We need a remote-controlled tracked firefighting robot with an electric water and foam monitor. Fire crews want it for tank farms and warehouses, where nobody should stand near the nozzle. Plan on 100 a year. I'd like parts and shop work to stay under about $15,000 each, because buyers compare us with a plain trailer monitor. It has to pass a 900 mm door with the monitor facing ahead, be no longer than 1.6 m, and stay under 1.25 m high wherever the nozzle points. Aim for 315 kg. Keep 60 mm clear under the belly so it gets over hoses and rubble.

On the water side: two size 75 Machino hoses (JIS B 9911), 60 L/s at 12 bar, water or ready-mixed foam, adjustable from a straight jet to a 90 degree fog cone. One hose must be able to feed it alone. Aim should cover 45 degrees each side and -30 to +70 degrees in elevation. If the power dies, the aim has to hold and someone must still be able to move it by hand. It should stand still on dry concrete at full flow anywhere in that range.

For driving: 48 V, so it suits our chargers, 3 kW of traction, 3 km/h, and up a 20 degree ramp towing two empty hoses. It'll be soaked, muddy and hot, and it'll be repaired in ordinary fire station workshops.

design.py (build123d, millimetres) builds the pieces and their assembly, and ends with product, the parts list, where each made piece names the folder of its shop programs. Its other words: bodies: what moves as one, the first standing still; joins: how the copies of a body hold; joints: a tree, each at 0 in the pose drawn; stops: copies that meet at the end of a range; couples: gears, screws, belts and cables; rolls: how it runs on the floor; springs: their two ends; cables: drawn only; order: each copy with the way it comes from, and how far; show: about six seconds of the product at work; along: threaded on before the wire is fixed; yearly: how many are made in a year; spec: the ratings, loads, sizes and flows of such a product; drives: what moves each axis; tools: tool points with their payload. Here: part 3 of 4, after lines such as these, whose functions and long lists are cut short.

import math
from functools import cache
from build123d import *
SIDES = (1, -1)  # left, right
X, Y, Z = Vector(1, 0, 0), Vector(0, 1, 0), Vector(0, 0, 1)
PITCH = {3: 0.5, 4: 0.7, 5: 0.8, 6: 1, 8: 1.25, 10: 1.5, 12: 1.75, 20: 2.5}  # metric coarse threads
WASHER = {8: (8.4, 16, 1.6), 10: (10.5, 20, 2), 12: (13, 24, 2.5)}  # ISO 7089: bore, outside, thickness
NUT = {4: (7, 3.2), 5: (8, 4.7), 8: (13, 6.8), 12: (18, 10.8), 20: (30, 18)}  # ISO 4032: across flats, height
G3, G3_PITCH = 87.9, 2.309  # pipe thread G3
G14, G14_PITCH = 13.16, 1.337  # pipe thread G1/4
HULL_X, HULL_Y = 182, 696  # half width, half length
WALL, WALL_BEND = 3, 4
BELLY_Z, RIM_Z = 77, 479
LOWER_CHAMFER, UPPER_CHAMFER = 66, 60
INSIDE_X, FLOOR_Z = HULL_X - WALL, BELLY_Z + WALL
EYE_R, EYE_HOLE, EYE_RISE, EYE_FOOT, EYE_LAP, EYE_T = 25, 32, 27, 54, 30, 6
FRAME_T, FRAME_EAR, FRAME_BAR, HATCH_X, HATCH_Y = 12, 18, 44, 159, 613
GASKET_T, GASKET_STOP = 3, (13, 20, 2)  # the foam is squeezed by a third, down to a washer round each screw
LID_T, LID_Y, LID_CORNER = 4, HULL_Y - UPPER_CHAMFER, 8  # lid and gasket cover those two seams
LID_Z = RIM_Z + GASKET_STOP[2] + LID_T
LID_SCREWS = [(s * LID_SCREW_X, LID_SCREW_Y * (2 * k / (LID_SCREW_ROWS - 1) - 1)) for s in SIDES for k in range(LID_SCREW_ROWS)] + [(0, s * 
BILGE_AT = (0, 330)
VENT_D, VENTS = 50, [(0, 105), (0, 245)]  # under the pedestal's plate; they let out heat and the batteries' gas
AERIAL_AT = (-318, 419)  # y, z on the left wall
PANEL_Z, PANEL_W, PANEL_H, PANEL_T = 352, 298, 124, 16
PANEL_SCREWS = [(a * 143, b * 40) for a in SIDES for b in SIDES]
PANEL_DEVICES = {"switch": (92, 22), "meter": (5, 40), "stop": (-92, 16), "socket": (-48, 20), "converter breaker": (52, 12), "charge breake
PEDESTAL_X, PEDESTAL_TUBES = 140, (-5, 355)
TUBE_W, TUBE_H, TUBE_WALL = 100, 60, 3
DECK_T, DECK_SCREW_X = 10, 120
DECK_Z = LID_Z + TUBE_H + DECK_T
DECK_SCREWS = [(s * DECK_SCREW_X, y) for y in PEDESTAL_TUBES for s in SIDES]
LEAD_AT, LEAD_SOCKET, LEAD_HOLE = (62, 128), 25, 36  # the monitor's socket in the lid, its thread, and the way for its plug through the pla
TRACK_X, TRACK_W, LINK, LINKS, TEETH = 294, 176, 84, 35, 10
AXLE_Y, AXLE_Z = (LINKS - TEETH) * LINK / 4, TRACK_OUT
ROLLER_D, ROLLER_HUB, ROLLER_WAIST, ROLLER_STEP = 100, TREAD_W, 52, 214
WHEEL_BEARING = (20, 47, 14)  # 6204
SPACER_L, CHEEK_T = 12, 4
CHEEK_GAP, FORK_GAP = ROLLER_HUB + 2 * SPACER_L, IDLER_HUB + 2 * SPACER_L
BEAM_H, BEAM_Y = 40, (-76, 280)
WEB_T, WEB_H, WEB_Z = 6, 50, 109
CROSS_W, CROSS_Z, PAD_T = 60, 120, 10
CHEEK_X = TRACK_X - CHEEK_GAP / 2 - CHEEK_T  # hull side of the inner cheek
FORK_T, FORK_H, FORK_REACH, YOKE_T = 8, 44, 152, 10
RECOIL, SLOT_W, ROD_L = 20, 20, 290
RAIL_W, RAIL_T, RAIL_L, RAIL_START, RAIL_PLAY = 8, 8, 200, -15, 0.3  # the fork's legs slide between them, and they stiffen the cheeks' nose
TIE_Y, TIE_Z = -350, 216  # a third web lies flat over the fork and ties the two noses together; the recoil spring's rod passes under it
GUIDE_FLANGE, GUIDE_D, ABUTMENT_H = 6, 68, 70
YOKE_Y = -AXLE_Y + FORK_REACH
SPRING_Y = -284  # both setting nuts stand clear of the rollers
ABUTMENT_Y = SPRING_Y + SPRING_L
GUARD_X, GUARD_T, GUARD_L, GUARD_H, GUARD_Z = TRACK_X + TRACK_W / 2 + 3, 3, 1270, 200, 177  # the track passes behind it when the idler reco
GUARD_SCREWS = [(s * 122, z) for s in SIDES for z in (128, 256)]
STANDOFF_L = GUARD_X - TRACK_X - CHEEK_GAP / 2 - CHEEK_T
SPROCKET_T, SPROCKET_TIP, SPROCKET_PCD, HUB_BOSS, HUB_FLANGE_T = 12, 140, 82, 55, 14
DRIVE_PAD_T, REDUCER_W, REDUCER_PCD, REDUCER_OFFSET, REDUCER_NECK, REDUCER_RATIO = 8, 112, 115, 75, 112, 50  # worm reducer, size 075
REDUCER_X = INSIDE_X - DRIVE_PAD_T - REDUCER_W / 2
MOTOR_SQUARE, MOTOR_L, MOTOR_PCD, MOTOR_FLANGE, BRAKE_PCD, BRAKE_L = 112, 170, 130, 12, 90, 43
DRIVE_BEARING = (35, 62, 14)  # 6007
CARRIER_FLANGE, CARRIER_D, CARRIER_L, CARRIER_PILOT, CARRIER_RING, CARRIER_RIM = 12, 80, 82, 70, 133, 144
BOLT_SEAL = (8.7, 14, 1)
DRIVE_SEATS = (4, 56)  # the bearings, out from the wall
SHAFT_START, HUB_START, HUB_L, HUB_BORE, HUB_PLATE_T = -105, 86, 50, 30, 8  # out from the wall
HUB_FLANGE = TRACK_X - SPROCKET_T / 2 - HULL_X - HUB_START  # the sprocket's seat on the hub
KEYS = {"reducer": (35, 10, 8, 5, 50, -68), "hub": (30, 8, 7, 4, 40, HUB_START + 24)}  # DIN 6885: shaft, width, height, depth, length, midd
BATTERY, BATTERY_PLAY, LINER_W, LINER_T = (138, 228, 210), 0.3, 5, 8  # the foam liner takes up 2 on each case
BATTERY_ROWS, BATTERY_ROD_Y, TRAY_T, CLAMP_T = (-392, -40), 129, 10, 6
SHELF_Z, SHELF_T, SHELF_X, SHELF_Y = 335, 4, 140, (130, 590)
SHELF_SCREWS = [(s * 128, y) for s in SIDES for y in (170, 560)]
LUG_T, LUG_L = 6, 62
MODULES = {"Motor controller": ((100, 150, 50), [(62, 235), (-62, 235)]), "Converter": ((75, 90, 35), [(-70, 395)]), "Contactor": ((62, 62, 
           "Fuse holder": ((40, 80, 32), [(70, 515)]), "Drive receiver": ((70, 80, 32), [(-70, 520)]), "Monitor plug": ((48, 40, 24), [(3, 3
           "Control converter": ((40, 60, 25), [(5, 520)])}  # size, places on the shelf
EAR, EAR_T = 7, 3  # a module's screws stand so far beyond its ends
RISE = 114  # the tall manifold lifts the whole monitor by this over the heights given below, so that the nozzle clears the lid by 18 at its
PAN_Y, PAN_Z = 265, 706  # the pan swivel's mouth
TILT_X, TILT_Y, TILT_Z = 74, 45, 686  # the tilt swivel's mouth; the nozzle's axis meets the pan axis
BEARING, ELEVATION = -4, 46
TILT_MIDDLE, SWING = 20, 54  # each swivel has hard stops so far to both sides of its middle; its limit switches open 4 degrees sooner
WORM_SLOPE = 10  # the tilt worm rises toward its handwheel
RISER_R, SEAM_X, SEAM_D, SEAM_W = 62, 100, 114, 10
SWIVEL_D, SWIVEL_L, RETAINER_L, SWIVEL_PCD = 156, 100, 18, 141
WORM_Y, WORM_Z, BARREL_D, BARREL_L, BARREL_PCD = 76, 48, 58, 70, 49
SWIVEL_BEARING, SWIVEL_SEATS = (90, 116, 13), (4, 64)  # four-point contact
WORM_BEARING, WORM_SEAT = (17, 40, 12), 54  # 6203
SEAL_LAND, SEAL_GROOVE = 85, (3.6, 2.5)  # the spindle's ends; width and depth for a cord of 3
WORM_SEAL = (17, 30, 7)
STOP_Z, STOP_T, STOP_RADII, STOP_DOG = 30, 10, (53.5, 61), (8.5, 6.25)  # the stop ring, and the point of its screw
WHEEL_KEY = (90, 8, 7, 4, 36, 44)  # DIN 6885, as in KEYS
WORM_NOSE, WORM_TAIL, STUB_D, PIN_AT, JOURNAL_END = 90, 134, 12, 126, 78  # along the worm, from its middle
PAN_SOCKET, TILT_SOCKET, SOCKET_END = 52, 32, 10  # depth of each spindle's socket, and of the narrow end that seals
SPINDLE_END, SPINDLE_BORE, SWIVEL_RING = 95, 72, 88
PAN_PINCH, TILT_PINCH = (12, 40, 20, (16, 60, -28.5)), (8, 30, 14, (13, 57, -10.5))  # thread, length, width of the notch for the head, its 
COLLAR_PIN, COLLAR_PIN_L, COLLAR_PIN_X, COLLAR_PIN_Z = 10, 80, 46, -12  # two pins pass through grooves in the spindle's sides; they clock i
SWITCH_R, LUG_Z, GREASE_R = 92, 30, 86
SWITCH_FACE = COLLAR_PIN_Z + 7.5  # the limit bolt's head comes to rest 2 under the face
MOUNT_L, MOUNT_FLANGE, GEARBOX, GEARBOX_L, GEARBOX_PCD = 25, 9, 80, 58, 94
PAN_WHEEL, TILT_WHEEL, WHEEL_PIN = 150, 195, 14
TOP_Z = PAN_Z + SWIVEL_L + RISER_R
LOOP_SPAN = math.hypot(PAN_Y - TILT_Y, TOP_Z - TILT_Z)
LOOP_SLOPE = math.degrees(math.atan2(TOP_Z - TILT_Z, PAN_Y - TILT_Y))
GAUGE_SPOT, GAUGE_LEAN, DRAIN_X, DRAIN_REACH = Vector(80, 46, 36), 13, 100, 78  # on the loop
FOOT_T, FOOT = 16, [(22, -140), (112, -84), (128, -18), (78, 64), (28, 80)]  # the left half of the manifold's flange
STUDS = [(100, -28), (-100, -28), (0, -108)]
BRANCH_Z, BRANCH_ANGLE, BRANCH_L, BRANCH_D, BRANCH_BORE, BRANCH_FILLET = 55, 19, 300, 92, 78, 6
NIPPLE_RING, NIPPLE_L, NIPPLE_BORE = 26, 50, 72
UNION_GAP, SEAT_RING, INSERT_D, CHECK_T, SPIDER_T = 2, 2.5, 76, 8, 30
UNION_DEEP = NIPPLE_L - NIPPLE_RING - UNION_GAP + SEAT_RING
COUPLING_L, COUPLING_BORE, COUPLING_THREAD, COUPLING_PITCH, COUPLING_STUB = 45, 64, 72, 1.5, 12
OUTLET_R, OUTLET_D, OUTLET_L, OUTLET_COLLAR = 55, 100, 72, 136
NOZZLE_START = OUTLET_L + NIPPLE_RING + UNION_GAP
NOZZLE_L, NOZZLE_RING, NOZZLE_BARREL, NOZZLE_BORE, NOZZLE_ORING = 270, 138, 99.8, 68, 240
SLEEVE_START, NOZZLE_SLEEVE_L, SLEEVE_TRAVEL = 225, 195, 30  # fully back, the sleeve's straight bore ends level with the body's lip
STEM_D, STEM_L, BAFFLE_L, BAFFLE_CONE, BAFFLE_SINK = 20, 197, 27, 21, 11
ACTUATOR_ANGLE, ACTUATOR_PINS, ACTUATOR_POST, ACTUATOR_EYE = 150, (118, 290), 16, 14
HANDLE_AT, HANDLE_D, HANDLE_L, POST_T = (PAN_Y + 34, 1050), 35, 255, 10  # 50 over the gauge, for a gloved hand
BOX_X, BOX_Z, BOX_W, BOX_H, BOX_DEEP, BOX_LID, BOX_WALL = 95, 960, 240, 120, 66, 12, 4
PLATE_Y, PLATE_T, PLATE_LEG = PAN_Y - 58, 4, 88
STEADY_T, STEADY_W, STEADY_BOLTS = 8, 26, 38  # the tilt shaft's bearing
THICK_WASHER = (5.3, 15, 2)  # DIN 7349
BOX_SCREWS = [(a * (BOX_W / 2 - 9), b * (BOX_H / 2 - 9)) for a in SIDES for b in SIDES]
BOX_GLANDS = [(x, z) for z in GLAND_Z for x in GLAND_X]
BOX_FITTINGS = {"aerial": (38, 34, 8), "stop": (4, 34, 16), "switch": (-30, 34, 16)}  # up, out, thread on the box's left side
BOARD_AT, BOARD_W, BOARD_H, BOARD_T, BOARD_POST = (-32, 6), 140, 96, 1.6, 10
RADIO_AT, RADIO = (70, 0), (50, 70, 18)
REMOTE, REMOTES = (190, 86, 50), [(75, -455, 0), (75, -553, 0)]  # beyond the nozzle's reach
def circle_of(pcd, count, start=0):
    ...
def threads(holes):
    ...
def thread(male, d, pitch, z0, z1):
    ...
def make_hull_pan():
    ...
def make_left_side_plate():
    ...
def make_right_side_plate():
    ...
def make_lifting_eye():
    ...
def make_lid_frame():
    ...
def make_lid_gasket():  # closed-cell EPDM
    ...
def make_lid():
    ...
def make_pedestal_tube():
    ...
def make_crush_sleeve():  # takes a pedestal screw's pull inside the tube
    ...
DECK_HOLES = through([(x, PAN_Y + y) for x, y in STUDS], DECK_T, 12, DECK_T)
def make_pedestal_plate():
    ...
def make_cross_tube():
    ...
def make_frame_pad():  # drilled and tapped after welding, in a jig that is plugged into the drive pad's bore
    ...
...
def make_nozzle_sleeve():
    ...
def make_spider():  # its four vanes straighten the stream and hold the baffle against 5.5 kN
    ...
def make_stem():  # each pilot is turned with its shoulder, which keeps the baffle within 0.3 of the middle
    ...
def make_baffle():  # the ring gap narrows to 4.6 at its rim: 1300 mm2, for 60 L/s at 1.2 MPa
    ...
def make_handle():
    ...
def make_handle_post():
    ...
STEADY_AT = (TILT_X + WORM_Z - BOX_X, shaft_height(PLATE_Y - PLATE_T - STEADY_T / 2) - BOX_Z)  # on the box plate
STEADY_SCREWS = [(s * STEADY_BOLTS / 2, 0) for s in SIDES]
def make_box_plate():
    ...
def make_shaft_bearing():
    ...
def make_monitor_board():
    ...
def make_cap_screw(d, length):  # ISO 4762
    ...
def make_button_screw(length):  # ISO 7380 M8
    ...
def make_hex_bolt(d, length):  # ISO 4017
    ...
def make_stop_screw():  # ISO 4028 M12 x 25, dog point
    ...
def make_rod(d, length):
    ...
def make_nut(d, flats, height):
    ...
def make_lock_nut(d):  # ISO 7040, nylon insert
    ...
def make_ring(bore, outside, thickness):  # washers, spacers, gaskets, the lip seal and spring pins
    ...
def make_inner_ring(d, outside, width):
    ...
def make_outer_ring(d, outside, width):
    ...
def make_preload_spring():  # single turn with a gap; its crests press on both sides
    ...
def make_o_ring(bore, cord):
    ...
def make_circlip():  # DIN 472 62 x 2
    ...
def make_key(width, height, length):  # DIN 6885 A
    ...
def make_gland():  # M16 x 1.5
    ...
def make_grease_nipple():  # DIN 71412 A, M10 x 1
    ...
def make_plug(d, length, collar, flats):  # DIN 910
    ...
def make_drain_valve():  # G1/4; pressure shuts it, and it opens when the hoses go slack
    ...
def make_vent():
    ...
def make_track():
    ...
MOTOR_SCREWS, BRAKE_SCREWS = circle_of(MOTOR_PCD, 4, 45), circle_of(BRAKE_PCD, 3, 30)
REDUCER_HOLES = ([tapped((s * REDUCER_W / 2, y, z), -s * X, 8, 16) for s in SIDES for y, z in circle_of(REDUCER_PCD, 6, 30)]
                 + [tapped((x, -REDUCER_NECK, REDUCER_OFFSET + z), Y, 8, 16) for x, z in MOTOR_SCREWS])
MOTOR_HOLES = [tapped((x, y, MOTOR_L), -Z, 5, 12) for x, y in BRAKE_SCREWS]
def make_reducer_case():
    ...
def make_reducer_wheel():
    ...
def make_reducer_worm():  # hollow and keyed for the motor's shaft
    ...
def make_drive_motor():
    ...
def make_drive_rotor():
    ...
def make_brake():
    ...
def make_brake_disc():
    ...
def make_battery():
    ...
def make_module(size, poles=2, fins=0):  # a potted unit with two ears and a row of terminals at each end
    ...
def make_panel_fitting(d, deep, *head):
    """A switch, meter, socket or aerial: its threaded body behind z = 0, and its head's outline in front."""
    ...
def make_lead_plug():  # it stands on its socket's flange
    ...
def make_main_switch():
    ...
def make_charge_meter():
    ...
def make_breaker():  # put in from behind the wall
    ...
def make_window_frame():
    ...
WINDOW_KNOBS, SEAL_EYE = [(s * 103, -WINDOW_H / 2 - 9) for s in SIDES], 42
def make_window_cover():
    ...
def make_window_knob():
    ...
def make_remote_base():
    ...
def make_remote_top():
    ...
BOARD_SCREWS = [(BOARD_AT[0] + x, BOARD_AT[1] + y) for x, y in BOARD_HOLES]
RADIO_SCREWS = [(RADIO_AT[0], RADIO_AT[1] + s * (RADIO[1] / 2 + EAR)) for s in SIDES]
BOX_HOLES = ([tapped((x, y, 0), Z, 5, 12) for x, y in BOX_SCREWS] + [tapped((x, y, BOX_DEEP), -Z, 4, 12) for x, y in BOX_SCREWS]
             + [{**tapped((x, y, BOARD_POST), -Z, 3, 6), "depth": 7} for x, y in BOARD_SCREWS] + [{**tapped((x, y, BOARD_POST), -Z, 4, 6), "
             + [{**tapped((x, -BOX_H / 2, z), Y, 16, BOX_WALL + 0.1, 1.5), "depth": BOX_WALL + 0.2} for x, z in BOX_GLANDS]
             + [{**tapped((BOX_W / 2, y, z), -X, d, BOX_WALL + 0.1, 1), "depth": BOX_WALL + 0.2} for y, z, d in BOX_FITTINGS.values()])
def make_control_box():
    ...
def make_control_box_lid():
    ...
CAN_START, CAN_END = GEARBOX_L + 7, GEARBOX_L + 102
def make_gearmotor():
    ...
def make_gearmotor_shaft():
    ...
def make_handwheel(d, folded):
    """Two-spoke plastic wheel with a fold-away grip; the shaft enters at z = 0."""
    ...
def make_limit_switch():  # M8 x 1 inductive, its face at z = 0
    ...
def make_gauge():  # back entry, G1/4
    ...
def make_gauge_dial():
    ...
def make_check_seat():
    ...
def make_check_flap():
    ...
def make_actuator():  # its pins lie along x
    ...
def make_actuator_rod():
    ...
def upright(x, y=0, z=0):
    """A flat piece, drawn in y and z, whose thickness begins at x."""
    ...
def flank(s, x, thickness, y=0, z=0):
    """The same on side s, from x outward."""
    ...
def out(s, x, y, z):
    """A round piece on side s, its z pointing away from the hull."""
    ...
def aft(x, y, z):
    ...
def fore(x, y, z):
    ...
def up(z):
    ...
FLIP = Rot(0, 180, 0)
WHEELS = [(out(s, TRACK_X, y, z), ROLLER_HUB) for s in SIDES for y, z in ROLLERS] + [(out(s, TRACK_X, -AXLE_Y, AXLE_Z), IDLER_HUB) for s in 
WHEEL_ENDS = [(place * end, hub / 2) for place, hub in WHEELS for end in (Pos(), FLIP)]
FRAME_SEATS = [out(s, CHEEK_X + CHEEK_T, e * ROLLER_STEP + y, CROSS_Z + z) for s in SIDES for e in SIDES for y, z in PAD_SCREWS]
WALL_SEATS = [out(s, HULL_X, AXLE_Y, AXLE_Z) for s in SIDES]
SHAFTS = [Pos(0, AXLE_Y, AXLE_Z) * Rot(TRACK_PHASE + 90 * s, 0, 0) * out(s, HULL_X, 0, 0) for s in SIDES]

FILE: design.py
MOTORS = [fore(s * REDUCER_X, AXLE_Y - REDUCER_NECK, AXLE_Z + REDUCER_OFFSET) for s in SIDES]
ROD_NUTS = [YOKE_Y - NUT[20][1], YOKE_Y + YOKE_T]
SETTING_NUTS = [place for s in SIDES for place in (fore(s * TRACK_X, SPRING_Y - GUIDE_FLANGE, AXLE_Z), aft(s * TRACK_X, ABUTMENT_Y + YOKE_T, AXLE_Z))]  # one loads the spring, one holds the idler back
BATTERIES = [Pos(s * (BATTERY[0] + BATTERY_PLAY) / 2, y, FLOOR_Z) * Rot(0, 0, 90 - 90 * s) for y in BATTERY_ROWS for s in SIDES]
BATTERY_TOP = FLOOR_Z + BATTERY[2]
SHELF_TOP = SHELF_Z + SHELF_T
PANEL = aft(0, HULL_Y, PANEL_Z)
ON_PANEL = {name: aft(x, HULL_Y, PANEL_Z) for name, (x, _) in PANEL_DEVICES.items()}
BREAKERS = [ON_PANEL["converter breaker"], ON_PANEL["charge breaker"]]
AERIAL = out(1, HULL_X, *AERIAL_AT)
EYES = [flank(s, HULL_X, EYE_T, e * (HULL_Y - UPPER_CHAMFER / 2), RIM_Z - UPPER_CHAMFER / 2) * Rot(0, 0, -45 * e) for s in SIDES for e in SIDES]
INLETS = [Plane(origin=Vector(0, PAN_Y, DECK_Z + BRANCH_Z) + b * BRANCH_L, x_dir=Z.cross(b), z_dir=b).location for b in BRANCHES]
SEAT = Pos(0, PAN_Y, PAN_Z + RISE)
PAN = SEAT * Rot(0, 0, BEARING)
TURRET = PAN * Pos(0, PAN_Y, PAN_Z).inverse()  # what stands on the pan swivel is placed as for straight ahead, and turned and raised by this
TILT = TURRET * Pos(TILT_X, TILT_Y, TILT_Z) * Rot(WORM_SLOPE, 0, 0) * upright(0)
SWIVELS = [PAN, TILT]
SPINDLES = [SEAT, TILT * Rot(0, 0, TILT_MIDDLE - ELEVATION)]
PINCHES = [p * out(1, *pinch[3]) for p, pinch in zip(SPINDLES, (PAN_PINCH, TILT_PINCH))]
WORMS = [PAN * Pos(0, WORM_Y, WORM_Z) * Rot(0, 90, 0), TILT * Pos(0, WORM_Y, WORM_Z) * Rot(0, -90, 0)]  # z toward the motor
TAILS = [w * FLIP for w in WORMS]  # z toward the handwheel
GEARMOTORS = [w * up(BARREL_L + MOUNT_L) for w in WORMS]
LOOP = TURRET * Pos(SEAM_X, PAN_Y, TOP_Z) * Rot(LOOP_SLOPE, 0, 0)
NOZZLE = TURRET * Pos(0, TILT_Y, TILT_Z) * Rot(90 - ELEVATION, 0, 0)
UNIONS = [*INLETS, NOZZLE * up(OUTLET_L)]
SPIGOTS = [p * up(NIPPLE_RING + UNION_GAP + COUPLING_L) for p in INLETS]
SPIDER_Z = NOZZLE_START + UNION_DEEP
BAFFLE_Z = SPIDER_Z + SPIDER_T + STEM_L
ACTUATOR = NOZZLE * Rot(0, 0, ACTUATOR_ANGLE) * Pos(NOZZLE_RING / 2 + ACTUATOR_POST + ACTUATOR_EYE / 2, 0, ACTUATOR_PINS[0])
ACTUATOR_FEET = [NOZZLE * Rot(0, 0, ACTUATOR_ANGLE) * Pos(NOZZLE_RING / 2, 0, z) * Rot(0, 90, 0) for z in ACTUATOR_PINS]
BOX = TURRET * fore(BOX_X, PLATE_Y - PLATE_T, BOX_Z)
STEADY = BOX * Pos(*STEADY_AT)
ON_BOX = {name: BOX * Pos(BOX_W / 2, y, z) * Rot(0, 90, 0) for name, (y, z, _) in BOX_FITTINGS.items()}
GLANDS = [BOX * Pos(x, -BOX_H / 2, z) * Rot(90, 0, 0) for x, z in BOX_GLANDS]
LEAD_PLUG = Pos(*LEAD_AT, LID_Z + 3)
SWITCHES = [swivel * Pos(x, y, SWITCH_FACE) for swivel in SWIVELS for x, y in SWITCH_SPOTS]
CROSS_PINS = [(TAILS[0] * up(PIN_AT), 32), (TAILS[1] * up(PIN_AT), 20), (TAILS[1] * up(SHAFT_FROM + SHAFT_PINS[0]), 20), (TAILS[1] * up(SHAFT_FROM + SHAFT_PINS[1]), 32)]
GAUGE = LOOP * GAUGE_SEAT.location
DRAIN = LOOP * Pos(DRAIN_X, -LOOP_SPAN - DRAIN_REACH, 0) * Rot(90, 0, 0)


def copies(piece, places):
    return [place * piece for place in places]


if __name__ == "__main__":
    assembly = Compound(children=[
        Pos() * make_hull_pan(),  # Hull pan-1
        flank(1, INSIDE_X, WALL) * make_left_side_plate(),  # Left side plate-1
        flank(-1, INSIDE_X, WALL) * make_right_side_plate(),  # Right side plate-1
        *copies(make_lifting_eye(), EYES),  # Lifting eye
        up(RIM_Z - FRAME_T) * make_lid_frame(),  # Lid frame-1
        *copies(make_cross_tube(), [Pos(0, s * ROLLER_STEP, CROSS_Z) for s in SIDES]),  # Cross tube

        *copies(make_frame_pad(), [flank(s, CHEEK_X - PAD_T, PAD_T, e * ROLLER_STEP, CROSS_Z) for s in SIDES for e in SIDES]),  # Frame pad
        *copies(make_drive_pad(), [Plane(origin=(s * INSIDE_X, AXLE_Y, AXLE_Z), x_dir=Y, z_dir=-s * X).location for s in SIDES]),  # Drive pad
        *copies(make_battery_frame(), [Pos(0, y, FLOOR_Z) for y in BATTERY_ROWS]),  # Battery frame
        *copies(make_shelf_lug(), [Pos(math.copysign(INSIDE_X, x), y, SHELF_Z - LUG_T) * Rot(0, 0, 180 * (x > 0)) for x, y in SHELF_SCREWS]),  # Shelf lug
        up(RIM_Z) * make_lid_gasket(),  # Lid gasket-1
        *copies(make_ring(*GASKET_STOP), [Pos(x, y, RIM_Z) for x, y in LID_SCREWS + DECK_SCREWS]),  # Gasket stop
        up(LID_Z - LID_T) * make_lid(),  # Lid-1
        *copies(make_ring(*WASHER[12]), [Pos(x, y, LID_Z) for x, y in LID_SCREWS]),  # Lid washer
        *copies(make_cap_screw(12, 20), [Pos(x, y, LID_Z + WASHER[12][2]) for x, y in LID_SCREWS]),  # Lid screw
        *copies(make_pedestal_tube(), [Pos(0, y, LID_Z + TUBE_H / 2) for y in PEDESTAL_TUBES]),  # Pedestal tube
        *copies(make_crush_sleeve(), [Pos(x, y, LID_Z + TUBE_WALL) for x, y in DECK_SCREWS]),  # Crush sleeve
        up(DECK_Z - DECK_T) * make_pedestal_plate(),  # Pedestal plate-1
        *copies(make_cap_screw(12, 90), [Pos(x, y, DECK_Z) for x, y in DECK_SCREWS]),  # Pedestal screw
        *copies(make_gland(), GLANDS),  # Gland
        Pos(*LEAD_AT, LID_Z) * make_panel_fitting(LEAD_SOCKET, 22, (34, 0), (34, 3), (22, 3), (22, 16, 1)),  # Lead socket-1
        Pos(*LEAD_AT, LID_Z - LID_T - 5) * make_nut(LEAD_SOCKET, 30, 5),  # Lead socket nut-1
        LEAD_PLUG * make_lead_plug(),  # Lead plug-1
        *copies(make_vent(), [Pos(x, y, LID_Z) for x, y in VENTS]),  # Vent
        *copies(make_nut(VENT_D, 60, 6), [Pos(x, y, LID_Z - LID_T - 6) for x, y in VENTS]),  # Vent nut
        Pos(*BILGE_AT, BELLY_Z) * FLIP * make_plug(10, 8, 14, 10),  # Bilge plug-1

        *copies(make_inner_cheek(), [flank(s, CHEEK_X, CHEEK_T) for s in SIDES]),  # Inner cheek
        *copies(make_outer_cheek(), [flank(s, TRACK_X + CHEEK_GAP / 2, CHEEK_T) for s in SIDES]),  # Outer cheek
        *copies(make_frame_tube(), [Pos(s * TRACK_X, sum(BEAM_Y) / 2, AXLE_Z) * Rot(0, 0, 90) for s in SIDES]),  # Frame tube
        *copies(make_frame_web(), [aft(s * TRACK_X, e * ROLLER_STEP - WEB_T / 2, WEB_Z) for s in SIDES for e in SIDES] + [Pos(s * TRACK_X, TIE_Y, TIE_Z) for s in SIDES]),  # Frame web
        *copies(make_abutment(), [aft(s * TRACK_X, ABUTMENT_Y, AXLE_Z) for s in SIDES]),  # Abutment
        *copies(make_slide_rail(), [Pos(s * TRACK_X + a * (CHEEK_GAP - RAIL_W) / 2, RAIL_START + RAIL_L / 2 - AXLE_Y, AXLE_Z + b * ((FORK_H + RAIL_T) / 2 + RAIL_PLAY)) * Rot(0, 0, 90) for s in SIDES for a in (-s, s) for b in SIDES]),  # Slide rail
        *copies(make_guard_standoff(), [out(s, GUARD_X - STANDOFF_L, y, z) for s in SIDES for y, z in GUARD_SCREWS]),  # Guard standoff
        *copies(make_ring(*WASHER[10]), FRAME_SEATS),  # Frame washer
        *copies(make_cap_screw(10, 16), [p * up(WASHER[10][2]) for p in FRAME_SEATS]),  # Frame screw
        *copies(make_roller(), [place for place, _ in WHEELS[:-2]]),  # Roller
        *copies(make_roller_axle(), [place for place, _ in WHEELS[:-2]]),  # Roller axle
        *copies(make_idler(), [place for place, _ in WHEELS[-2:]]),  # Idler
        *copies(make_idler_axle(), [place for place, _ in WHEELS[-2:]]),  # Idler axle
        *copies(make_inner_ring(*WHEEL_BEARING), [end * up(h - WHEEL_BEARING[2]) for end, h in WHEEL_ENDS]),  # Wheel bearing inner ring
        *copies(make_outer_ring(*WHEEL_BEARING), [end * up(h - WHEEL_BEARING[2]) for end, h in WHEEL_ENDS]),  # Wheel bearing outer ring
        *copies(make_axle_spacer(), [end * up(h) for end, h in WHEEL_ENDS]),  # Axle spacer
        *copies(make_cap_screw(10, 20), [end * up(h + SPACER_L + CHEEK_T) for end, h in WHEEL_ENDS[:-4]]),  # Roller screw
        *copies(make_cap_screw(10, 25), [end * up(h + SPACER_L + FORK_T) for end, h in WHEEL_ENDS[-4:]]),  # Idler screw
        *copies(make_fork_leg(), [upright(s * TRACK_X + x, -AXLE_Y, AXLE_Z) for s in SIDES for x in (FORK_GAP / 2, -FORK_GAP / 2 - FORK_T)]),  # Fork leg
        *copies(make_fork_yoke(), [aft(s * TRACK_X, YOKE_Y, AXLE_Z) for s in SIDES]),  # Fork yoke
        *copies(make_rod(20, ROD_L), [fore(s * TRACK_X, ROD_NUTS[0] - 3, AXLE_Z) for s in SIDES]),  # Tension rod
        *copies(make_nut(20, *NUT[20]), [aft(s * TRACK_X, y, AXLE_Z) for s in SIDES for y in ROD_NUTS]),  # Tension nut
        *copies(make_lock_nut(20), SETTING_NUTS),  # Setting nut
        *copies(make_spring_guide(), [aft(s * TRACK_X, SPRING_Y, AXLE_Z) for s in SIDES]),  # Spring guide
        *copies(make_recoil_spring(), [aft(s * TRACK_X, SPRING_Y, AXLE_Z) for s in SIDES]),  # Recoil spring
        *copies(make_track(), [Pos(s * TRACK_X, 0, AXLE_Z) for s in SIDES]),  # Track
        *copies(make_guard(), [flank(s, GUARD_X, GUARD_T, 0, GUARD_Z) for s in SIDES]),  # Guard
        *copies(make_button_screw(16), [out(s, GUARD_X + GUARD_T, y, z) for s in SIDES for y, z in GUARD_SCREWS]),  # Guard screw

        *copies(make_reducer_case(), [Pos(s * REDUCER_X, AXLE_Y, AXLE_Z) for s in SIDES]),  # Reducer case
        *copies(make_reducer_wheel(), [p * up(REDUCER_X - HULL_X) for p in SHAFTS]),  # Reducer wheel
        *copies(make_reducer_worm(), MOTORS),  # Reducer worm
        *copies(make_drive_motor(), MOTORS),  # Drive motor
        *copies(make_drive_rotor(), MOTORS),  # Drive rotor
        *copies(make_cap_screw(8, 25), [p * Pos(x, y, MOTOR_FLANGE) for p in MOTORS for x, y in MOTOR_SCREWS]),  # Motor screw
        *copies(make_brake(), [p * up(MOTOR_L) for p in MOTORS]),  # Brake
        *copies(make_brake_disc(), [p * up(MOTOR_L) for p in MOTORS]),  # Brake disc
        *copies(make_cap_screw(5, 50), [p * Pos(x, y, MOTOR_L + BRAKE_L) for p in MOTORS for x, y in BRAKE_SCREWS]),  # Brake screw
        *copies(make_bearing_housing(), WALL_SEATS),  # Bearing housing
        *copies(make_o_ring(CARRIER_RING - 3, 3), [p * up(RING_GROOVE[1] / 2) for p in WALL_SEATS]),  # Housing O-ring
        *copies(make_ring(*BOLT_SEAL), [p * Pos(x, y, CARRIER_FLANGE) for p in WALL_SEATS for x, y in circle_of(REDUCER_PCD, 6)]),  # Bolt seal
        *copies(make_cap_screw(8, 35), [p * Pos(x, y, CARRIER_FLANGE + BOLT_SEAL[2]) for p in WALL_SEATS for x, y in circle_of(REDUCER_PCD, 6)]),  # Housing screw
        *copies(make_cap_screw(6, 20), [p * Pos(x, y, CARRIER_FLANGE) for p in WALL_SEATS for x, y in HOLDING_SCREWS]),  # Holding screw
        *copies(make_output_shaft(), SHAFTS),  # Output shaft
        *copies(make_inner_ring(*DRIVE_BEARING), [p * up(z) for p in WALL_SEATS for z in DRIVE_SEATS]),  # Drive bearing inner ring
        *copies(make_outer_ring(*DRIVE_BEARING), [p * up(z) for p in WALL_SEATS for z in DRIVE_SEATS]),  # Drive bearing outer ring
        *copies(make_circlip(), [p * up(CLIP_Z) for p in WALL_SEATS]),  # Circlip
        *copies(make_ring(*DRIVE_BEARING[:2], 7), [p * up(CLIP_Z + 3) for p in WALL_SEATS]),  # Lip seal
        *copies(make_key(10, 8, 50), [p * keyway(KEYS["reducer"]).location for p in SHAFTS]),  # Reducer key
        *copies(make_key(8, 7, 40), [p * keyway(KEYS["hub"]).location for p in SHAFTS]),  # Hub key
        *copies(make_sprocket_hub(), [p * up(HUB_START) for p in SHAFTS]),  # Sprocket hub
        *copies(make_hub_plate(), [p * up(HUB_START + HUB_L) for p in SHAFTS]),  # Hub plate
        *copies(make_cap_screw(12, 30), [p * up(HUB_START + HUB_L + HUB_PLATE_T) for p in SHAFTS]),  # Hub screw
        *copies(make_sprocket(), [p * up(HUB_START + HUB_FLANGE) for p in SHAFTS]),  # Sprocket
        *copies(make_cap_screw(10, 25), [p * Pos(x, y, HUB_START + HUB_FLANGE + SPROCKET_T) for p in SHAFTS for x, y in circle_of(SPROCKET_PCD, 5, 36)]),  # Sprocket screw

        *copies(make_battery_liner(), [Pos(0, y, FLOOR_Z) for y in BATTERY_ROWS]),  # Battery liner
        *copies(make_battery(), BATTERIES),  # Battery
        *copies(make_rod(8, 230), [Pos(x, row + y, FLOOR_Z + 231) for row in BATTERY_ROWS for x, y in BATTERY_RODS]),  # Battery rod
        *copies(make_battery_clamp(), [Pos(0, y, BATTERY_TOP) for y in BATTERY_ROWS]),  # Battery clamp
        *copies(make_lock_nut(8), [Pos(x, row + y, BATTERY_TOP + CLAMP_T) for row in BATTERY_ROWS for x, y in BATTERY_RODS]),  # Battery nut
        up(SHELF_Z) * make_shelf(),  # Shelf-1
        *copies(make_cap_screw(6, 12), [Pos(x, y, SHELF_TOP) for x, y in SHELF_SCREWS]),  # Shelf screw
        *copies(make_module(MODULES["Motor controller"][0], 4, 9), [Pos(x, y, SHELF_TOP) for x, y in MODULES["Motor controller"][1]]),  # Motor controller
        Pos(*MODULES["Converter"][1][0], SHELF_TOP) * make_module(MODULES["Converter"][0], 2, 7),  # Converter-1
        Pos(*MODULES["Contactor"][1][0], SHELF_TOP) * make_module(MODULES["Contactor"][0]),  # Contactor-1
        Pos(*MODULES["Fuse holder"][1][0], SHELF_TOP) * make_module(MODULES["Fuse holder"][0], 1),  # Fuse holder-1
        Pos(*MODULES["Drive receiver"][1][0], SHELF_TOP) * make_module(MODULES["Drive receiver"][0], 3),  # Drive receiver-1
        Pos(*MODULES["Monitor plug"][1][0], SHELF_TOP) * make_module(MODULES["Monitor plug"][0], 4),  # Monitor plug-1
        Pos(*MODULES["Control converter"][1][0], SHELF_TOP) * make_module(MODULES["Control converter"][0]),  # Control converter-1
        *copies(make_cap_screw(4, 8), [Pos(x, y, SHELF_TOP + EAR_T) for x, y in MODULE_SCREWS] + [BOX * Pos(x, y, BOARD_POST + EAR_T) for x, y in RADIO_SCREWS]),  # Module screw
        ON_PANEL["switch"] * make_main_switch(),  # Main switch-1
        ON_PANEL["switch"] * up(-WALL - 5) * make_nut(22, 27, 5),  # Main switch nut-1
        ON_PANEL["meter"] * make_charge_meter(),  # Charge meter-1
        ON_PANEL["meter"] * up(-WALL - 5) * make_nut(40, 46, 5),  # Charge meter nut-1
        ON_PANEL["stop"] * make_panel_fitting(16, 34, (20, 0), (20, 5), (14, 5), (14, 13), (30, 13), (30, 27, 4)),  # Stop button-1
        ON_PANEL["stop"] * up(-WALL - 4) * make_nut(16, 19, 4),  # Stop button nut-1
        ON_PANEL["socket"] * make_panel_fitting(20, 20, (24, 0), (24, 3), (20, 3), (20, 12, 1)),  # Charge socket-1
        ON_PANEL["socket"] * up(-WALL - 4) * make_nut(20, 23, 4),  # Charge socket nut-1
        *copies(make_breaker(), [p * up(-WALL) for p in BREAKERS]),  # Breaker
        *copies(make_nut(12, 14, 3), BREAKERS),  # Breaker nut
        AERIAL * make_panel_fitting(12, 12, (24, 0), (24, 4), (14, 8), (12, 30), (15, 30), (15, 52, 2)),  # Aerial-1
        AERIAL * up(-WALL - 4) * make_nut(12, 17, 4),  # Aerial nut-1
        PANEL * make_window_frame(),  # Window frame-1
        PANEL * make_window_cover(),  # Window cover-1
        *copies(make_window_knob(), [PANEL * Pos(x, y, PANEL_T + 4) for x, y in WINDOW_KNOBS]),  # Window knob
        *copies(make_cap_screw(4, 20), [PANEL * Pos(x, y, PANEL_T - 6) for x, y in PANEL_SCREWS]),  # Window screw
        *copies(make_nut(4, *NUT[4]), [PANEL * Pos(x, y, -WALL) * FLIP for x, y in PANEL_SCREWS]),  # Window nut
        *copies(make_remote_base(), [Pos(x, y, LID_Z) * Rot(0, 0, a) for x, y, a in REMOTES]),  # Remote base
        *copies(make_remote_top(), [Pos(x, y, LID_Z) * Rot(0, 0, a) for x, y, a in REMOTES]),  # Remote top

        Pos(0, PAN_Y, DECK_Z) * make_manifold(),  # Manifold-1
        Pos(0, PAN_Y, DECK_Z) * Pos(SUMP) * FLIP * make_drain_valve(),  # Drain valve-1
        *copies(make_rod(12, 60), [Pos(x, PAN_Y + y, DECK_Z + 38) for x, y in STUDS]),  # Stud
        *copies(make_ring(*WASHER[12]), [Pos(x, PAN_Y + y, DECK_Z + FOOT_T) for x, y in STUDS]),  # Stud washer
        *copies(make_nut(12, *NUT[12]), [Pos(x, PAN_Y + y, z) for z in (DECK_Z + FOOT_T + WASHER[12][2], DECK_Z - DECK_T - NUT[12][1]) for x, y in STUDS]),  # Stud nut
        *copies(make_nipple(), UNIONS),  # Nipple
        *copies(make_ring(NIPPLE_BORE, 86, SEAT_RING), [p * up(NIPPLE_L) for p in UNIONS]),  # Union gasket
        *copies(make_check_seat(), [p * up(NIPPLE_L + SEAT_RING) for p in INLETS]),  # Check seat
        *copies(make_check_flap(), [p * up(NIPPLE_L + SEAT_RING) for p in INLETS]),  # Check flap
        *copies(make_hose_coupling(), [p * up(NIPPLE_RING + UNION_GAP) for p in INLETS]),  # Hose coupling
        *copies(make_coupling_spigot(), SPIGOTS),  # Coupling spigot
        *copies(make_release_ring(), SPIGOTS),  # Release ring
        *copies(make_swivel_housing(), SWIVELS),  # Swivel housing
        TURRET * fore(0, PAN_Y, PAN_Z + SWIVEL_L) * make_riser(),  # Riser-1
        LOOP * make_loop(),  # Loop-1
        SPINDLES[0] * make_spindle(),  # Spindle-1
        SPINDLES[1] * make_tilt_spindle(),  # Tilt spindle-1
        *copies(make_key(*WHEEL_KEY[1:3], WHEEL_KEY[4]), [p * keyway(WHEEL_KEY).location for p in SPINDLES]),  # Wheel key
        *copies(make_stop_ring(), [p * up(STOP_Z - STOP_T / 2) for p in SPINDLES]),  # Stop ring
        *copies(make_worm_wheel(), [p * up(WORM_Z) for p in SPINDLES]),  # Worm wheel
        *copies(make_stop_screw(), [p * fore(0, -STOP_RADII[0] - 1 - 25, STOP_Z) for p in SWIVELS]),  # Stop screw
        *copies(make_inner_ring(*SWIVEL_BEARING), [p * up(z) for p in SWIVELS for z in SWIVEL_SEATS]),  # Swivel bearing inner ring
        *copies(make_outer_ring(*SWIVEL_BEARING), [p * up(z) for p in SWIVELS for z in SWIVEL_SEATS]),  # Swivel bearing outer ring
        *copies(make_preload_spring(), [p * up(BEARING_TOP) for p in SWIVELS]),  # Preload spring
        *copies(make_o_ring(SEAL_LAND - 5, 3), [p * up(socket_ring(deep)) for p, deep in zip(SPINDLES, (PAN_SOCKET, TILT_SOCKET))]),  # Socket O-ring
        *copies(make_o_ring(SEAL_LAND, 3), [p * up(SWIVEL_RING) for p in SWIVELS]),  # Swivel O-ring
        *copies(make_retainer(), SWIVELS),  # Retainer
        *copies(make_cap_screw(6, 25), [p * Pos(x, y, RETAINER_SINK[1]) * FLIP for p in SWIVELS for x, y in RETAINER_SCREWS]),  # Retainer screw
        *copies(make_ring(6, COLLAR_PIN, COLLAR_PIN_L), [p * aft(s * COLLAR_PIN_X, -COLLAR_PIN_L / 2, COLLAR_PIN_Z) for p in SPINDLES for s in SIDES]),  # Collar pin
        PINCHES[0] * make_cap_screw(*PAN_PINCH[:2]),  # Pan pinch screw-1
        PINCHES[1] * make_cap_screw(*TILT_PINCH[:2]),  # Tilt pinch screw-1
        *copies(make_hex_bolt(6, 30), [p * fore(0, 2 - SWITCH_R, COLLAR_PIN_Z) for p in SPINDLES]),  # Limit bolt
        *copies(make_limit_switch(), SWITCHES),  # Limit switch
        *copies(make_nut(8, 13, 4), [p * up(WORM_Z - SWITCH_FACE) for p in SWITCHES]),  # Limit switch nut
        *copies(make_grease_nipple(), [p * fore(0, -GREASE_R, WORM_Z) for p in SWIVELS]),  # Grease nipple
        *copies(make_worm(), WORMS),  # Worm
        *copies(make_inner_ring(*WORM_BEARING), [p * up(WORM_SEAT) for pair in zip(WORMS, TAILS) for p in pair]),  # Worm bearing inner ring
        *copies(make_outer_ring(*WORM_BEARING), [p * up(WORM_SEAT) for pair in zip(WORMS, TAILS) for p in pair]),  # Worm bearing outer ring
        *copies(make_worm_cap(), [p * up(BARREL_L) for p in TAILS]),  # Worm cap
        *copies(make_ring(*WORM_SEAL), [p * up(BARREL_L - 1) for p in TAILS]),  # Worm seal
        *copies(make_cap_screw(4, 16), [p * Pos(x, y, BARREL_L + CAP_T) for p in TAILS for x, y in BARREL_SCREWS]),  # Cap screw
        *copies(make_motor_mount(), [p * up(BARREL_L) for p in WORMS]),  # Motor mount
        *copies(make_cap_screw(4, 30), [p * Pos(x, y, -MOUNT_SINK[1]) for p in GEARMOTORS for x, y in BARREL_SCREWS]),  # Mount screw
        *copies(make_gearmotor(), GEARMOTORS),  # Gearmotor
        *copies(make_gearmotor_shaft(), GEARMOTORS),  # Gearmotor shaft
        *copies(make_cap_screw(5, 75), [p * Pos(x, y, CAN_START) for p in GEARMOTORS for x, y in GEARBOX_SCREWS]),  # Gearmotor screw
        TAILS[0] * up(PIN_AT - WHEEL_PIN) * make_handwheel(PAN_WHEEL, False),  # Pan handwheel-1
        TAILS[1] * up(PIN_AT - SLEEVE_PINS[0]) * make_shaft_sleeve(),  # Shaft sleeve-1
        TAILS[1] * up(SHAFT_FROM) * make_tilt_shaft(),  # Tilt shaft-1
        STEADY * make_shaft_bearing(),  # Shaft bearing-1
        *copies(make_hex_bolt(5, 20), [STEADY * Pos(x, y, STEADY_T) for x, y in STEADY_SCREWS]),  # Bearing bolt
        *copies(make_ring(*THICK_WASHER), [STEADY * Pos(x, y, -PLATE_T) * FLIP for x, y in STEADY_SCREWS]),  # Bearing washer
        *copies(make_nut(5, *NUT[5]), [STEADY * Pos(x, y, -PLATE_T - THICK_WASHER[2]) * FLIP for x, y in STEADY_SCREWS]),  # Bearing nut
        TAILS[1] * up(SHAFT_FROM + SHAFT_PINS[1] - WHEEL_PIN) * make_handwheel(TILT_WHEEL, True),  # Tilt handwheel-1
        *[p * aft(0, -length / 2, 0) * make_ring(2.4, 4, length) for p, length in CROSS_PINS[::3]],  # Wheel pin
        *[p * aft(0, -length / 2, 0) * make_ring(2.4, 4, length) for p, length in CROSS_PINS[1:3]],  # Sleeve pin
        GAUGE * make_gauge(),  # Gauge-1
        GAUGE * make_gauge_dial(),  # Gauge dial-1
        DRAIN * make_plug(G14, 10, 18, 13),  # Drain plug-1
        TURRET * upright(SEAM_X - 2 - POST_T) * make_handle_post(),  # Handle post-1
        TURRET * out(1, SEAM_X - 2 - POST_T / 2, *HANDLE_AT) * make_handle(),  # Handle-1
        BOX * up(-PLATE_T) * make_box_plate(),  # Box plate-1
        BOX * make_control_box(),  # Control box-1
        *copies(make_cap_screw(5, 12), [BOX * Pos(x, y, -PLATE_T) * FLIP for x, y in BOX_SCREWS]),  # Box screw
        BOX * Pos(*BOARD_AT, BOARD_POST) * make_monitor_board(),  # Monitor board-1
        *copies(make_cap_screw(3, 6), [BOX * Pos(x, y, BOARD_POST + BOARD_T) for x, y in BOARD_SCREWS]),  # Board screw
        BOX * Pos(*RADIO_AT, BOARD_POST) * make_module(RADIO),  # Monitor receiver-1
        ON_BOX["aerial"] * make_panel_fitting(8, 8, (12, 0), (12, 12), (10, 12), (10, 165, 2)),  # Box aerial-1
        ON_BOX["stop"] * make_panel_fitting(16, 20, (24, 0), (24, 4), (20, 4), (20, 11, 3)),  # Box stop button-1
        ON_BOX["switch"] * make_panel_fitting(16, 20, (28, 0), (28, 6), (20, 8), (18, 18, 2)),  # Box switch-1
        BOX * up(BOX_DEEP) * make_control_box_lid(),  # Control box lid-1
        *copies(make_cap_screw(4, 16), [BOX * Pos(x, y, BOX_DEEP + BOX_LID - 5) for x, y in BOX_SCREWS]),  # Box lid screw

        NOZZLE * make_outlet_elbow(),  # Outlet elbow-1
        NOZZLE * up(NOZZLE_START) * make_nozzle_body(),  # Nozzle body-1
        NOZZLE * up(SPIDER_Z) * make_spider(),  # Spider-1
        NOZZLE * up(SPIDER_Z + SPIDER_T) * make_stem(),  # Stem-1
        NOZZLE * up(SPIDER_Z) * FLIP * make_cap_screw(10, 45),  # Spider screw-1

        NOZZLE * up(BAFFLE_Z) * make_baffle(),  # Baffle-1
        NOZZLE * up(BAFFLE_Z + BAFFLE_L - BAFFLE_SINK) * make_cap_screw(10, 30),  # Baffle screw-1
        NOZZLE * up(NOZZLE_START + NOZZLE_ORING) * make_o_ring(94, 3),  # Nozzle O-ring-1
        NOZZLE * up(SLEEVE_START) * make_nozzle_sleeve(),  # Nozzle sleeve-1
        ACTUATOR * make_actuator(),  # Actuator-1
        ACTUATOR * make_actuator_rod(),  # Actuator rod-1
        *copies(make_ring(6.2, 16, ACTUATOR_POST), ACTUATOR_FEET),  # Actuator spacer
        *copies(make_cap_screw(6, 40), [p * up(ACTUATOR_POST + ACTUATOR_EYE) for p in ACTUATOR_FEET]),  # Actuator screw
    ])


# ---- The product
RED, BLACK, ANODISED, ZINC, STAINLESS, BARE = "#d4202c paint", "black paint", "black anodised", "zinc steel", "stainless steel", "aluminium"
STEEL, CAST, ALLOY = "mild steel S235", "aluminium A356", "aluminium 6061-T6"
NAMES = ("left", "right")


def n(piece, *numbers):
    return [f"{piece}-{k}" for k in numbers]


def batch(piece, count, index=0):
    """The index-th run of count copies."""
    return n(piece, *range(index * count + 1, (index + 1) * count + 1))


def made(material, finish, *names, **more):
    return {name: {"folder": name.lower().replace(" ", "_"), "material": material, "finish": finish, **more} for name in names}


def bought(name, material, finish, grams, **more):
    return {"bought": name, "material": material, "finish": finish, "grams": grams, **more}


def standard(finish, **sizes):
    return {name.replace("_", " "): {"bought": size, "finish": finish} for name, size in sizes.items()}


def spot(place, x=0, y=0, z=0):
    return [round(v, 3) for v in (place * Pos(x, y, z)).position]


def axis(place, x=0, y=0, z=1):
    return [round(v, 6) for v in (place * Pos(x, y, z)).position - place.position]


def put(names, source=None, travel=60, **more):
    return {"put": [names] if isinstance(names, str) else names, **({"from": list(source), "travel": travel} if source else {}), **more}


def back(direction):
    return [-v for v in direction]


def rings(bearing, k):
    return [f"{bearing} inner ring-{k}", f"{bearing} outer ring-{k}"]


def hinge(name, on, place, **more):
    return {"name": name, "type": "hinge", "on": on, "moves": name, "at": spot(place), "axis": axis(place), **more}


REDUCER = "worm reducer gearbox size 075, 50:1, hollow shaft 35, 200 N m"
MOTOR = "brushless motor 48 V 1500 W 3000 rpm 4.8 N m, 110 frame, with Hall sensors"
BRAKE = "spring-applied brake 8 N m, 24 V, bore 19, 103 x 42.8"
GEARMOTOR = "dc gear motor 24 V 90 W 4.8 A with Hall encoder, IP65, 80 mm gearbox 30:1, 100 rpm, 6.9 N m, keyed shaft 10"
PUSHER = "electric linear actuator 24 V, 500 N, 5 mm/s, stroke 30, with end switches"
WINDOW = "hinged panel window IP67, 298 x 124, with latch knobs"
CHECK = "swing check valve insert DN65, stainless with NBR seat"
HANDSET = "radio remote control transmitter, 8 keys, with its own cells"
ENCLOSURE = "die-cast enclosure 240 x 120 x 78, IP66, with lid seal"
MANOMETER = "back-entry pressure gauge 80, 0 to 25 bar, G1/4, stainless case, with a 0.5 to 4.5 V output"
FITTINGS = {"Main switch": ("battery isolator switch 48 V 150 A, M22", 22, "black plastic", 160), "Charge meter": ("battery charge meter 48 V, M40 body", 40, "black plastic", 60),
            "Stop button": ("emergency stop button 16 mm, 30 mm head, twist release, 1 NC, 24 V 10 A", 16, "red plastic", 18), "Charge socket": ("circular charging socket GX20, 2 shrouded female contacts, 10 A, 250 V", 20, "nickel", 25),
            "Aerial": ("stub aerial 433 MHz, M12 bulkhead", 12, "nickel", 30)}

pieces = {
    **made(STEEL, RED, "Hull pan", "Left side plate", "Right side plate", "Lifting eye", "Lid frame", "Cross tube", "Frame pad", "Drive pad", "Shelf lug",
           "Lid", "Pedestal tube", "Guard"),
    **made(STEEL, RED, "Pedestal plate", threads=threads(DECK_HOLES)),
    **made(STEEL, RED, "Battery frame", threads=threads(TRAY_HOLES)),
    **made(STEEL, BLACK, "Inner cheek", "Outer cheek", "Frame tube", "Frame web", "Abutment", "Slide rail", "Guard standoff", "Fork leg", "Fork yoke", "Battery clamp", "Hub plate", "Crush sleeve"),
    **made("foam", "black rubber", "Lid gasket", "Battery liner"),
    **made("aluminium 5052-H32", BARE, "Shelf"),
    **made("aluminium 5052-H32", RED, "Handle post", "Box plate"),
    **made(ALLOY, ANODISED, "Roller", "Spring guide"),
    **made(ALLOY, BLACK, "Bearing housing"),
    **made("steel C45", BLACK, "Sprocket hub"),
    **made("steel C45", ZINC, "Roller axle", "Idler axle", "Output shaft"),
    **made("free-cutting steel 11SMnPb30", ZINC, "Axle spacer"),
    **made("ductile iron", BLACK, "Idler"),
    **made("wear steel 450 HB", BLACK, "Sprocket"),
    **made("spring steel", BLACK, "Recoil spring"),
    **made(CAST, RED, "Manifold", "Riser", "Loop", "Outlet elbow"),
    **made(CAST, RED, "Swivel housing", threads=threads(SWITCH_HOLES)),
    **made(ALLOY, RED, "Retainer", "Worm cap", "Motor mount"),
    **made(ALLOY, RED, "Nipple", threads=[thread(True, G3, G3_PITCH, NIPPLE_RING + 5, NIPPLE_L)]),
    **made(ALLOY, BARE, "Hose coupling", threads=[thread(False, G3, G3_PITCH, 0, UNION_DEEP - 5), thread(False, COUPLING_THREAD, COUPLING_PITCH, UNION_DEEP + CHECK_T, COUPLING_L)]),
    **made(ALLOY, BARE, "Coupling spigot", threads=[thread(True, COUPLING_THREAD, COUPLING_PITCH, -COUPLING_STUB, -2 * COUPLING_PITCH)]),
    **made(ALLOY, BARE, "Release ring", "Handle"),
    **made(ALLOY, ANODISED, "Nozzle body", threads=[thread(False, G3, G3_PITCH, 0, UNION_DEEP - 5)]),
    **made(ALLOY, ANODISED, "Nozzle sleeve", "Baffle", "Spider"),
    **made(ALLOY, ANODISED, "Spindle", "Tilt spindle"),
    **made(STEEL, "blackened steel", "Stop ring"),
    **made("acetal (POM)", "#d4202c plastic", "Shaft bearing"),
    **made("alloy steel 42CrMo4", "blackened steel", "Worm"),
    **made("stainless steel 304", STAINLESS, "Shaft sleeve", "Stem"),
    **made("stainless steel 420", STAINLESS, "Tilt shaft"),  # from tempered bar
    **made("FR4", "green plastic", "Monitor board"),
    **standard("blackened steel", Lid_screw="ISO4762 M12x20", Pedestal_screw="ISO4762 M12x90", Stud="ROD M12x60", Stud_nut="ISO4032 M12"),
    **standard(ZINC, Lid_washer="ISO7089 M12", Stud_washer="ISO7089 M12", Frame_washer="ISO7089 M10", Frame_screw="ISO4762 M10x16", Roller_screw="ISO4762 M10x20", Idler_screw="ISO4762 M10x25", Tension_rod="ROD M20x290",
               Tension_nut="ISO4032 M20", Setting_nut="ISO7040 M20", Limit_bolt="ISO4017 M6x30", Holding_screw="ISO4762 M6x20", Guard_screw="ISO7380 M8x16", Motor_screw="ISO4762 M8x25", Brake_screw="ISO4762 M5x50", Housing_screw="ISO4762 M8x35",
               Hub_screw="ISO4762 M12x30", Sprocket_screw="ISO4762 M10x25", Battery_rod="ROD M8x230", Battery_nut="ISO7040 M8", Shelf_screw="ISO4762 M6x12", Module_screw="ISO4762 M4x8", Board_screw="ISO4762 M3x6"),
    **standard(STAINLESS, Window_screw="ISO4762 M4x20", Window_nut="ISO4032 M4", Retainer_screw="ISO4762 M6x25", Limit_switch_nut="ISO4035 M8x1", Cap_screw="ISO4762 M4x16",
               Mount_screw="ISO4762 M4x30", Gearmotor_screw="ISO4762 M5x75", Box_screw="ISO4762 M5x12", Box_lid_screw="ISO4762 M4x16", Spider_screw="ISO4762 M10x45",
               Baffle_screw="ISO4762 M10x30", Actuator_screw="ISO4762 M6x40", Bearing_bolt="ISO4017 M5x20", Bearing_nut="ISO4032 M5", Pan_pinch_screw="ISO4762 M12x40", Tilt_pinch_screw="ISO4762 M8x30"),
    **{f"Wheel bearing {ring} ring": bought("sealed ball bearing 6204-2RS, 20 x 47 x 14", "bearing steel", "steel", grams) for ring, grams in (("inner", 36), ("outer", 70))},
    **{f"Worm bearing {ring} ring": bought("sealed ball bearing 6203-2RS, 17 x 40 x 12", "bearing steel", "steel", grams) for ring, grams in (("inner", 22), ("outer", 43))},
    "Gland": {"bought": "GLAND M16", "finish": "black plastic"},
    **{name: {"bought": size, "material": "rubber NBR", "finish": "black rubber"} for name, size in (("Housing O-ring", "ORING 130x3"), ("Socket O-ring", "ORING 80x3"), ("Swivel O-ring", "ORING 85x3"), ("Nozzle O-ring", "ORING 94x3"))},
    **{f"Drive bearing {ring} ring": bought("ball bearing 6007-2RS, 35 x 62 x 14", "bearing steel", "steel", grams) for ring, grams in (("inner", 55), ("outer", 100))},
    **{f"Swivel bearing {ring} ring": bought("sealed thin section four-point contact ball bearing, 90 x 116 x 13, 36 kN static thrust", "bearing steel", "steel", grams) for ring, grams in (("inner", 120), ("outer", 160))},
    "Preload spring": bought("wave spring washer for bearing preload, 104 x 115.5 x 0.8, 6 waves, 600 N at 4 high, 6.6 free", "stainless spring steel 301", STAINLESS, 13, flexible=True),
    "Circlip": bought("bore circlip DIN 472 62 x 2", "spring steel", "blackened steel", 11, flexible=True),
    "Lip seal": bought("rotary shaft seal 35 x 62 x 7, type AS, nbr", "rubber NBR", "black rubber", 22),
    "Reducer key": bought("parallel key DIN6885 A 10 x 8 x 50, steel C45", "steel C45", "steel", 30),
    "Hub key": bought("parallel key DIN6885 A 8 x 7 x 40, steel C45", "steel C45", "steel", 17),
    "Wheel key": bought("parallel key DIN6885 A 8 x 7 x 36, steel C45", "steel C45", "steel", 15),
    "Worm wheel": bought("throated worm wheel, module 2.5, 48 teeth, for a single start right hand worm, CuSn12, bore 90 with keyway", "phosphor bronze", "bronze", 960),
    "Worm seal": bought("rotary shaft seal 17 x 30 x 7, type AS, nbr", "rubber NBR", "black rubber", 6),
    "Stop screw": bought("set screw with dog point ISO 4028 M12 x 25, 45H", "zinc steel", ZINC, 16, threads=[thread(True, 12, PITCH[12], STOP_DOG[1] - 25, 0)]),
    "Collar pin": bought("spring pin ISO8752 10 x 80", "stainless steel", STAINLESS, 31),
    "Bearing washer": bought("thick washer DIN 7349 M5, 5.3 x 15 x 2", "stainless steel", STAINLESS, 2.4),
    "Drain valve": bought("automatic drain valve G1/4, shuts at 0.5 bar, 25 bar", "brass", "black paint", 45, threads=[thread(True, G14, G14_PITCH, -9, 0)]),
    "Lead socket": bought("bulkhead socket M25 x 1.5, 4 poles, 20 A, IP67, keyed", "brass", "nickel", 60, threads=[thread(True, LEAD_SOCKET, 1.5, -14, 0), thread(True, 22, 1, 3, 16)]),
    "Lead socket nut": bought("lock nut M25 x 1.5, 30 across flats", "brass", "nickel", 12, threads=[thread(False, LEAD_SOCKET, 1.5, 0, 5)]),
    "Lead plug": bought("cable plug with coupling nut and cord grip, 4 poles, 20 A, IP67, keyed", "PA6", "black plastic", 70, threads=[thread(False, 22, 1, 0, 14)]),
    "Gasket stop": bought("small washer ISO 7092 M12, 13 x 20 x 2", "zinc steel", ZINC, 3),
    "Bolt seal": bought("bonded seal M8, 8.7 x 14 x 1, nitrile, 400 bar", "zinc steel", ZINC, 0.6),
    "Wheel pin": bought("spring pin ISO8752 4 x 32", "stainless steel", STAINLESS, 2),
    "Sleeve pin": bought("spring pin ISO8752 4 x 20", "stainless steel", STAINLESS, 1.3),
    "Actuator spacer": bought("spacer sleeve 6.2 x 16 x 16", "stainless steel", STAINLESS, 21),
    "Union gasket": bought("flat union gasket G3, 72 x 86 x 3, EPDM", "rubber EPDM", "black rubber", 6),
    "Grease nipple": bought("grease nipple M10x1, DIN 71412 A, straight", "zinc steel", ZINC, 6, threads=[thread(True, 10, 1, -5.5, 0)]),
    "Drain plug": bought("screw plug DIN910 G1/4 with sealing ring", "stainless steel", STAINLESS, 22, threads=[thread(True, G14, G14_PITCH, -10, 0)]),
    "Bilge plug": bought("screw plug DIN910 M10x1 with sealing ring", "stainless steel", STAINLESS, 12, threads=[thread(True, 10, 1, -8, 0)]),
    "Vent": bought("hooded enclosure vent M50 x 1.5 with mesh and flat seal, IP45", "PA6", "black plastic", 35, threads=[thread(True, VENT_D, 1.5, -12, 0)]),
    "Vent nut": bought("hex lock nut M50x1.5, 60 across flats, 6 high", "PA6", "black plastic", 8, threads=[thread(False, VENT_D, 1.5, 0, 6)]),
    "Track": bought("rubber track 180 x 84 x 35, wide guide 58, steel cords and links", "rubber NR", "#26262a rubber", 21000),
    "Reducer case": bought(REDUCER, "aluminium", "#3d5a80 paint", 4800, threads=threads(REDUCER_HOLES)),
    "Reducer wheel": bought(REDUCER, "bronze", "bronze", 3000),
    "Reducer worm": bought(REDUCER, "steel", "steel", 1200),
    "Drive motor": bought(MOTOR, "aluminium", BLACK, 4400, threads=threads(MOTOR_HOLES)),
    "Drive rotor": bought(MOTOR, "steel", "steel", 1800),
    "Brake": bought(BRAKE, "steel", ZINC, 1250),
    "Brake disc": bought(BRAKE, "steel", "steel", 150),
    "Battery": bought("sealed lead-acid battery 12 V 52 Ah, 228 x 138 x 210, M6 terminals", "ABS", "dark grey plastic", 14500),
    "Motor controller": bought("brushless motor controller 48 V 50 A, Hall inputs, brake output 24 V", "aluminium", BARE, 900),
    "Converter": bought("isolated dc converter 48 V to 24 V 15 A, fused", "aluminium", BARE, 450),
    "Control converter": bought("isolated dc converter 48 V to 24 V 2 A, short-circuit proof", "aluminium", BARE, 110),
    "Contactor": bought("dc contactor 48 V 150 A with precharge resistor, coil 24 V", "PA6", "black plastic", 430),
    "Fuse holder": bought("fuse holder with bolt-down fuse 125 A 80 V", "PA6", "black plastic", 110),
    "Drive receiver": bought("radio receiver 24 V 433 MHz, two drive outputs and a fail-safe stop relay", "ABS", "grey plastic", 180),
    "Monitor plug": bought("keyed plug and socket on a mounting foot, 4 poles, 20 A", "PA6", "green plastic", 45),
    "Breaker": bought("push-to-reset hydraulic-magnetic circuit breaker 10 A, 80 V dc, breaks 3 kA, M12 x 1 bush", "PA6", "black plastic", 65, threads=[thread(True, 12, 1, 0, 10)]),
    "Breaker nut": bought("panel nut M12 x 1, 14 across flats", "brass", "nickel", 1.3, threads=[thread(False, 12, 1, 0, 3)]),
    "Monitor receiver": bought("radio receiver 24 V 433 MHz, six floating contacts", "ABS", "grey plastic", 70),
    **{name: bought(title, "PA6", finish, grams, threads=[thread(True, d, 1, -12, 0)]) for name, (title, d, finish, grams) in FITTINGS.items()},
    **{f"{name} nut": bought(f"panel nut M{d} x 1", "brass", "nickel", d * d // 70, threads=[thread(False, d, 1, 0, 5 if d > 20 else 4)]) for name, (_, d, _, _) in FITTINGS.items()},
    "Box aerial": bought("rod aerial 433 MHz, M8", "ABS", "black plastic", 20, threads=[thread(True, 8, 1, -8, 0)]),
    "Box stop button": bought("latching stop button 16 mm, 24 V 10 A, 1 NC, IP67", "PA6", "red plastic", 18, threads=[thread(True, 16, 1, -14, 0)]),
    "Box switch": bought("selector switch 16 mm, 24 V 10 A, IP67", "PA6", "black plastic", 22, threads=[thread(True, 16, 1, -14, 0)]),
    "Window frame": bought(WINDOW, "PC", "#e4e2dc plastic", 190),
    "Window cover": bought(WINDOW, "PC", "clear", 140),
    "Window knob": bought(WINDOW, "PA6", "black plastic", 5),
    "Remote base": bought(HANDSET, "PA6-GF30", "black plastic", 230),
    "Remote top": bought(HANDSET, "PA6-GF30", "#f2703f plastic", 120),
    "Control box": bought(ENCLOSURE, "aluminium", "#a9aca6 paint", 850, threads=threads(BOX_HOLES)),
    "Control box lid": bought(ENCLOSURE, "aluminium", "#bdbfb6 paint", 350),
    "Check seat": bought(CHECK, "stainless steel", STAINLESS, 150),
    "Check flap": bought(CHECK, "stainless steel", STAINLESS, 55),
    "Gearmotor": bought(GEARMOTOR, "steel", "#2c2c2e paint", 2100),
    "Gearmotor shaft": bought(GEARMOTOR, "steel", "steel", 60),
    "Pan handwheel": bought("two-spoke handwheel 150 with fold-away grip, bore 12", "PA6-GF30", "black plastic", 330),
    "Tilt handwheel": bought("two-spoke handwheel 195 with fold-away grip, bore 12", "PA6-GF30", "black plastic", 470),
    "Limit switch": bought("inductive proximity switch M8 x 1, two-wire NC, 24 V 100 mA, 3 V drop, senses at 4 mm", "brass", "nickel", 25, threads=[thread(True, 8, 1, 0, 58)]),
    "Gauge": bought(MANOMETER, "stainless steel", STAINLESS, 260, threads=[thread(True, G14, G14_PITCH, -12, 0)]),
    "Gauge dial": bought(MANOMETER, "aluminium", "white paint", 15),
    "Actuator": bought(PUSHER, "aluminium", "#b9b6ac paint", 520),
    "Actuator rod": bought(PUSHER, "stainless steel", STAINLESS, 110),
}

bodies = {"hull": ["Hull pan-1"]}
joints, joins, couples, stops, springs, order = [], [], [], [], [], []


def join(kind, first, *others):
    joins.extend([first, other, kind] for other in others)


# Thread locker: hub, sprocket, frame, axle, guard, stop, pinch, spider and baffle screws, and the limit bolts.
# Thread sealant: lid, pedestal, window and holding screws, coupling spigots, gauge, drain plug and drain valve.
# Waterproof grease: gear rooms and slide rails. Silicone grease: every O-ring.
# The hull is MIG welded in a jig. Its outer seams are continuous, all round the lid frame and the cross tubes too, and are leak tested before coating.
for side in ("Left side plate-1", "Right side plate-1"):
    join("weld", side, "Hull pan-1", "Lid frame-1", *n("Cross tube", 1, 2))
join("weld", "Hull pan-1", "Lid frame-1", *n("Battery frame", 1, 2))
join("glue", "Hull pan-1", *n("Battery liner", 1, 2))  # the foam is self-adhesive
join("weld", "Left side plate-1", "Drive pad-1", *n("Shelf lug", 1, 2), *n("Lifting eye", 1, 2))
join("weld", "Right side plate-1", "Drive pad-2", *n("Shelf lug", 3, 4), *n("Lifting eye", 3, 4))
join("weld", "Cross tube-1", *n("Frame pad", 1, 3))
join("weld", "Cross tube-2", *n("Frame pad", 2, 4))
order += [put("Hull pan-1"), put(n("Battery frame", 1, 2), Z, 420), put("Left side plate-1", X), put("Right side plate-1", -X), put(n("Cross tube", 1, 2), X, 500),
          put(n("Frame pad", 1, 2), X), put(n("Frame pad", 3, 4), -X), put(n("Drive pad", 1, 2), Z, 400), put(batch("Shelf lug", 4), Z, 170),
          put("Lid frame-1", Z), put(batch("Lifting eye", 4), Z, 80)]


def wheel_steps(k, wheel, axle, outward):
    """Wheel k on its bearings, as a group."""
    a, b = 2 * k - 1, 2 * k
    join("press", wheel, *n("Wheel bearing outer ring", a, b))
    return {"group": f"wheel {k}", "steps": [put(wheel), put(rings("Wheel bearing", a), outward), put(axle, -outward, 90), put(rings("Wheel bearing", b), -outward),
                                            put(f"Axle spacer-{a}", outward), put(f"Axle spacer-{b}", -outward)]}
